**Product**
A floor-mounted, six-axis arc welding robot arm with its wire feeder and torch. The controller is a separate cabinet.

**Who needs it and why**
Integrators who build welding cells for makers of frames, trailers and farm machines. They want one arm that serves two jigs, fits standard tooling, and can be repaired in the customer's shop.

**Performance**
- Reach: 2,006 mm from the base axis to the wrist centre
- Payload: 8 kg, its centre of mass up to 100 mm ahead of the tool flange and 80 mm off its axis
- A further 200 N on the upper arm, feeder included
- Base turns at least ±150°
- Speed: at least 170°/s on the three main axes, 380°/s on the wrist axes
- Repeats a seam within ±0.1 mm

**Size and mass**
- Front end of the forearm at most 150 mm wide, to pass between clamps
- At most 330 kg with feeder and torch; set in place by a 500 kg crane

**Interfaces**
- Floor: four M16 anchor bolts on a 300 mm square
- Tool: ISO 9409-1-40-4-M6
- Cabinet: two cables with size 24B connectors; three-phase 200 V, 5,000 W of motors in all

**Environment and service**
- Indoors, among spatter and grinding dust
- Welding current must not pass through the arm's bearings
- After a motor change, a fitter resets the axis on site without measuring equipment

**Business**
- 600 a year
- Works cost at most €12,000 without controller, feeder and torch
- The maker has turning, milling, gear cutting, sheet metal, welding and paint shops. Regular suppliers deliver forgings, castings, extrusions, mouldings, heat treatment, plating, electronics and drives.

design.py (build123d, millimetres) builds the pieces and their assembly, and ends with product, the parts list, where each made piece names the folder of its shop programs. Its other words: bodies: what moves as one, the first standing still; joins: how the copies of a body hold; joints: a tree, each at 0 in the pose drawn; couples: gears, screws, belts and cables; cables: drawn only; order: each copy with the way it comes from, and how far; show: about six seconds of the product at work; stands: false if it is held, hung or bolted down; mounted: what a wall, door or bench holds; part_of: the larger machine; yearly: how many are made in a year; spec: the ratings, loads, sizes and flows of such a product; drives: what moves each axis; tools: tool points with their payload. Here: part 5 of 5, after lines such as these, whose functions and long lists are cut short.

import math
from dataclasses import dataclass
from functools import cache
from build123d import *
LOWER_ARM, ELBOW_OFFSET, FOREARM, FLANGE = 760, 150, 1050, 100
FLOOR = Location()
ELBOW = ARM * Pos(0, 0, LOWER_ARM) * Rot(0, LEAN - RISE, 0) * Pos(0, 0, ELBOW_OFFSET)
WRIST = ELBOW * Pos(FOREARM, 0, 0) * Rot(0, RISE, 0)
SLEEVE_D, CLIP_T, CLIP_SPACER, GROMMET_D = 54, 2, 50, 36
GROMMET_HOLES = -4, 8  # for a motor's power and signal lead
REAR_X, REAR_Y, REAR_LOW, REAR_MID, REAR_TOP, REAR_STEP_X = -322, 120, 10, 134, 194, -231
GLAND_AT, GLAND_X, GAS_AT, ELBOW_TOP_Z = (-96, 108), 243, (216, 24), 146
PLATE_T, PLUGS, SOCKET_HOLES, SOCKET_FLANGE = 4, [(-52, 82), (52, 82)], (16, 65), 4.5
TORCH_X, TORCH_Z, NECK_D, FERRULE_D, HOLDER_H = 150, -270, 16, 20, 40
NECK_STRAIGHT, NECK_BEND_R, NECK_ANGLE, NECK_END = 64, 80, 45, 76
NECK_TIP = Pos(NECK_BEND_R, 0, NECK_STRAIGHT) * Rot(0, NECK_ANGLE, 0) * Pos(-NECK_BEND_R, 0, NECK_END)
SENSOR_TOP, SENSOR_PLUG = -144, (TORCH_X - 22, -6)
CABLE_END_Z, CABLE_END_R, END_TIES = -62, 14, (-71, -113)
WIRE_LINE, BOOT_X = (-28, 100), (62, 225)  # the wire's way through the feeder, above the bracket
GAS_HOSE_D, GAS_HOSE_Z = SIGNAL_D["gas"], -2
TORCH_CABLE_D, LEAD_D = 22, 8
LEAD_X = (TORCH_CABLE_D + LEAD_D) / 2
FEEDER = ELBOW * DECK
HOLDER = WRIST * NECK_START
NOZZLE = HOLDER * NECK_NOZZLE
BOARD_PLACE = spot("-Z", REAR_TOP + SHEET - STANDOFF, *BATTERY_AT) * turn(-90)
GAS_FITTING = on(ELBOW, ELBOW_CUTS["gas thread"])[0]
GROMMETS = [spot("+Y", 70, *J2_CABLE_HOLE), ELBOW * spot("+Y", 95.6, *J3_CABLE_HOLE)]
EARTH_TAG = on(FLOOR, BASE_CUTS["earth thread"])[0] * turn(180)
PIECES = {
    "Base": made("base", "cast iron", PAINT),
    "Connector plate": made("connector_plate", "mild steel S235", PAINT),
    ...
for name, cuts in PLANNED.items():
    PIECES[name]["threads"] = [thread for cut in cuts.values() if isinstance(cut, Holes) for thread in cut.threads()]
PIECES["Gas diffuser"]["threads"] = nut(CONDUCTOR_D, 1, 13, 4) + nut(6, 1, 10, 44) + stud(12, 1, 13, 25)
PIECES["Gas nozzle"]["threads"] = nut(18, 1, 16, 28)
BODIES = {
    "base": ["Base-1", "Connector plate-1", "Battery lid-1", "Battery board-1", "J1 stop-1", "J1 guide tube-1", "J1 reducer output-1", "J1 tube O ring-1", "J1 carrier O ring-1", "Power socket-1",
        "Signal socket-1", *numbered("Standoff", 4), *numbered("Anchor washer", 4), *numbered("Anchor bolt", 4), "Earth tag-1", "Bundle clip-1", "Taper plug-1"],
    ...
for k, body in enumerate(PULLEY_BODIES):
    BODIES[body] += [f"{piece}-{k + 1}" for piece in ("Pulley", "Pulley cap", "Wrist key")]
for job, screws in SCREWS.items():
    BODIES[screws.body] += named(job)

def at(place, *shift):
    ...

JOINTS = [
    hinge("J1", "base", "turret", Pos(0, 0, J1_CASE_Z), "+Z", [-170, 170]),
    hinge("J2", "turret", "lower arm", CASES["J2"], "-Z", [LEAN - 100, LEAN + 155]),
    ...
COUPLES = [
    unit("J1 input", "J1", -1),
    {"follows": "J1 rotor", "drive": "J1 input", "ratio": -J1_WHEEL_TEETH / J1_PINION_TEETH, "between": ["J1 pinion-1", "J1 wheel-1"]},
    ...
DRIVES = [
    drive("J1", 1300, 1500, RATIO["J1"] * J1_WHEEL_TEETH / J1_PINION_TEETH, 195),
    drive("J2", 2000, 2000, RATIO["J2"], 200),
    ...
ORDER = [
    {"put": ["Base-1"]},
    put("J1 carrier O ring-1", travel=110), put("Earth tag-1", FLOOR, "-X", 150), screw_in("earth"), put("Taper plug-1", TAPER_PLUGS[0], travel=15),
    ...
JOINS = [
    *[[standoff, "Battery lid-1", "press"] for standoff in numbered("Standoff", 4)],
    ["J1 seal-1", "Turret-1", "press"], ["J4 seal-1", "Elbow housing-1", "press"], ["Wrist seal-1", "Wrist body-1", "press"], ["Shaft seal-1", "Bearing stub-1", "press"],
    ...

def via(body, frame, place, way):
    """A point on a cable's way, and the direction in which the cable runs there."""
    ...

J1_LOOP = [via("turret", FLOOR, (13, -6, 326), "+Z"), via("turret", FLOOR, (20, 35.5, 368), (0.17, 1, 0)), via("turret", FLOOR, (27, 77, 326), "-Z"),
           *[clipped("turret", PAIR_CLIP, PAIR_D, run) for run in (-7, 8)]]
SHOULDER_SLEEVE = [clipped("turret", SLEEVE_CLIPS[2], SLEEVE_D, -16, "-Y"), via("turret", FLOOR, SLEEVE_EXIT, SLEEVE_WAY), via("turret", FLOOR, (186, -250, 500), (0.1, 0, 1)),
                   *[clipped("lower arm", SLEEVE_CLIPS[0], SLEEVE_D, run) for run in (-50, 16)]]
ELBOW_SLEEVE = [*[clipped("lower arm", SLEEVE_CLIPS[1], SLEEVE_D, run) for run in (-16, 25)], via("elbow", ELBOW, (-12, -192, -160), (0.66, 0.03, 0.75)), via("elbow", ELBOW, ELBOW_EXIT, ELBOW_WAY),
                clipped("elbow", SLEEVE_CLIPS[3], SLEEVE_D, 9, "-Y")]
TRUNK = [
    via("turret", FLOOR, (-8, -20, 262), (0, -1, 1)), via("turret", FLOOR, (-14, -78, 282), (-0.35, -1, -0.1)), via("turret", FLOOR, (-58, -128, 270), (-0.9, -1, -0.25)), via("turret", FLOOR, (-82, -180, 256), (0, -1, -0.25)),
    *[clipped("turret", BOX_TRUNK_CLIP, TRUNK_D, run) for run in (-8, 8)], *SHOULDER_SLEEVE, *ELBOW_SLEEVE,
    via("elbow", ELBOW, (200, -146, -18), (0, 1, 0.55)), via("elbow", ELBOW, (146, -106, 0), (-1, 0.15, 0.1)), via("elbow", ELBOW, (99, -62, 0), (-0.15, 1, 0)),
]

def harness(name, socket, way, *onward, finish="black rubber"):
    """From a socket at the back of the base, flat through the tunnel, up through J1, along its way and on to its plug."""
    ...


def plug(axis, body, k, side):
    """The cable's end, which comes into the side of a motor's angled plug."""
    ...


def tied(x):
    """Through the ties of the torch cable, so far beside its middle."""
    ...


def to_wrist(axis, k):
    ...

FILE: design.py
def grommet(k, hole, body, levels):
    return [via(body, GROMMETS[k], (GROMMET_HOLES[hole], 0, z), "+Z") for z in levels]


# Supply, all from the controller's cabinet through the two sockets in the base:
#   motor power, 3 x 200 V from one amplifier an axis, three times these currents at the peak; power socket:
#     J1 10.5 A and J2 11 A on 2.5 mm2, J3 6 A on 1 mm2, all on contacts for 40 A; J4 2.6 A on 0.5 mm2, J5 1.6 A and J6 1.1 A on 0.34 mm2, on contacts for 10 A
#   brakes, 24 V 4 A in all, two cores in each motor's power cable; the cabinet's stop circuit cuts both rails in two channels, and the brakes close
#   encoders, 5 V 1 A and serial data, one cable a motor; signal socket. The battery board feeds their 3.6 V backup line at that socket
#   feeder motor 24 V 4 A, gas valve and shock sensor contact 24 V, one cable, and the gas hose through a pneumatic contact; signal socket
#   earth: from the power socket to its own screw in the base, and a core in each motor's power cable. Fuses and breaker are in the cabinet
#   heat: the motors inside the links pass their losses, some 15 W each, through their flanges into the castings
#   welding current runs from the feeder's outlet through torch cable, sensor socket, the neck's conductor and the diffuser to the tip; all that can be touched is insulated from it.
#   The cell's welding lead and wire conduit, which come to the feeder from outside, are left out
CABLES = [
    harness("J1", 0, J1_LOOP, plug("J1", "turret", 0, "-X")),
    harness("J1", 1, J1_LOOP, via("turret", FLOOR, (-54, 73, 316), (-0.5, -0.25, 1)), plug("J1", "turret", 1, "-X")),
    *[harness("J2", k, [], via("turret", FLOOR, (48, -18 + 34 * k, 262), (1, 0, 0.5)), via("turret", FLOOR, (112 + 12 * k, 4 + 6 * k, 328), (0.2, 0.3, 1)), *grommet(0, k, "turret", (-10, 6)),
              via("turret", FLOOR, (108 + 14 * k, 165 + 42 * k, 440), (0, 0.2, 1)), plug("J2", "turret", k, "-X")) for k in (0, 1)],
    *[harness("J3", k, TRUNK, via("elbow", ELBOW, (62 + 12 * k, 10, -22), (-0.4, 1, 0)), *grommet(1, k, "elbow", (-16, 6)),
              via("elbow", ELBOW, (-25, 150 + 25 * k, -40), (-0.9, 0, -0.4)), plug("J3", "elbow", k, "+X")) for k in (0, 1)],
    *[harness("J4", k, TRUNK, plug("J4", "elbow", k, "-X")) for k in (0, 1)],
    *[harness("J5", k, TRUNK, *to_wrist("J5", k), *[via("forearm", ELBOW, (x, y + 7 * k, z - 2 * k), way) for x, y, z, way in ((772, 2, 31, (1, 0.7, 0.1)), (845, 27, 35, "+X"))], plug("J5", "forearm", k, "-X")) for k in (0, 1)],
    *[harness("J6", k, TRUNK, *to_wrist("J6", k), plug("J6", "forearm", k, "+X")) for k in (0, 1)],
    harness("feeder", 1, TRUNK[:-2], via("elbow", ELBOW, (186, -108, 60), (0, 0.3, 1)), *[via("elbow", ELBOW, (GLAND_X + x, *GLAND_AT), "+X") for x in (-18, 25)],
            via("elbow", ELBOW, (300, -56, 150), (0, 0.7, 0.7)), via("elbow", ELBOW, (225, -14, 196), (-1, 0.2, 0.25)), via("elbow", FEEDER, (30, 14, 60), "-X")),
    harness("gas", 1, TRUNK[:-2], via("elbow", ELBOW, (204, -116, 60), (0, 0.3, 1)), via("elbow", ELBOW, (204, -60, 102), "+Y"), via("elbow", ELBOW, (GAS_AT[0], GAS_AT[1] - 22, 103), "+Y"),
            *[via("elbow", GAS_FITTING, (0, 0, z), "+Z") for z in (-20, GAS_HOSE_Z)], finish="blue plastic"),
    {"d": 9, "finish": "black rubber", "through": [via("elbow", GAS_FITTING, (0, 0, 26), "+Z"), via("elbow", ELBOW, (230, 26, 222), (0, -0.2, 1)), via("elbow", ELBOW, (200, 4, 254), (-1, -0.4, 0)), via("elbow", FEEDER, (34, -8, 86), "-X")]},
    *[{"d": 2, "finish": finish, "through": [via("base", BOARD_PLACE, (40, k, 8), "+Z"), via("base", FLOOR, (-278, 0, 150 + k), "-Y"), via("base", FLOOR, (-268, -50 - k, 132), "-Z"),
                                             via("base", FLOOR, (-258, 10, 112 - k), "+Y"), via("base", FLOOR, (REAR_X - PLATE_T + 22, PLUGS[1][0] + 10, 118 - k), "-X")]}
      for k, finish in ((1.25, "red plastic"), (-1.25, "black plastic"))],
    {"d": 4, "finish": "#8fb020 plastic", "through": [via("base", FLOOR, (REAR_X - PLATE_T + 22, PLUGS[0][0] - 12, 44), "+X"), via("base", EARTH_TAG, (0, -20, 2.8), "+Y")]},
    {"d": SLEEVE_D, "finish": "#2a2329 rubber", "through": SHOULDER_SLEEVE},
    {"d": SLEEVE_D, "finish": "#2a2329 rubber", "through": ELBOW_SLEEVE},
    # Torch cable, the shock sensor's lead that is tied along it, the liner that leads the wire to the tip, and the wire's end
    {"d": TORCH_CABLE_D, "finish": "#2a2329 rubber", "through": [via("elbow", FEEDER, (BOOT_X[1], *WIRE_LINE), "+X"), *tied(0), via("flange", WRIST, (TORCH_X, 0, CABLE_END_Z), "-Z")]},
    {"d": LEAD_D, "finish": "#2a2329 rubber", "through": [via("elbow", FEEDER, (34, -8, 68), "+X"), via("elbow", FEEDER, (BOOT_X[1], -36, 76), "+X"), *tied(LEAD_X), via("flange", WRIST, (*SENSOR_PLUG, SENSOR_TOP + 22), "-Z")]},
    {"d": 4, "finish": "steel", "through": [via("flange", WRIST, (TORCH_X, 0, CABLE_END_Z), "-Z"), via("flange", HOLDER, (0, 0, NECK_STRAIGHT), "+Z"), via("flange", HOLDER * NECK_TIP, (0, 0, -NECK_END), "+Z"), via("flange", NOZZLE, (0, 0, 36), "+Z")]},
    {"d": 1.2, "finish": "copper", "through": [via("flange", NOZZLE, (0, 0, 76), "+Z"), via("flange", NOZZLE, (0, 0, 90), "+Z")]},
]

product = {
    "name": "Six-axis arc welding robot, 2,006 mm reach",
    "yearly": 600,
    "pieces": PIECES,
    "bodies": BODIES,
    "joins": JOINS,
    "joints": JOINTS,
    "couples": COUPLES,
    "drives": DRIVES,
    "tools": [{"on": "Tool flange-1", "at": at(WRIST, 0, 0, -FLANGE), "payload_kg": 8}],
    "cables": CABLES,
    "order": ORDER,
    "show": [
        {"move": {"J1": -88, "J2": 55, "J3": 0, "J4": -15, "J5": 55, "J6": -45}, "seconds": 1.5},
        {"move": {"J1": -63, "J2": 48, "J3": -8, "J4": 0, "J5": 56, "J6": 0}, "seconds": 1.1, "steady": True},
        {"move": {"J1": -38, "J2": 55, "J3": 0, "J4": 25, "J5": 55, "J6": 45}, "seconds": 1.1, "steady": True},
        {"move": {"J1": 50, "J2": 45, "J3": 20, "J4": -30, "J5": 20, "J6": -70}, "seconds": 1.1},
        {"move": {"J1": 88, "J2": 85, "J3": 40, "J4": 0, "J5": 50, "J6": 80}, "seconds": 1.1},
        {"move": {"J1": 0, "J2": 0, "J3": 0, "J4": 0, "J5": 0, "J6": 0}, "seconds": 1.3},
    ],
    "stands": False,
    "mounted": ["Base-1"],
    "part_of": "arc welding cell",
    "spec": {"grams": 282000, "volts": 200, "watts": 5000, "mates": [["Tool flange-1", "PCD 40"], ["Base-1", "holes 300"]],
             "loads": [{"on": "Tool flange-1", "newtons": 80}, {"on": "Elbow housing-1", "newtons": 200}],
             "flows": [{"of": "argon", "bar": 0.3, "in": at(WRIST, TORCH_X + 2.5, 0, CABLE_END_Z - 10), "out": at(NOZZLE, 0, 6.2, 50), "bore": 1.8}]},
}
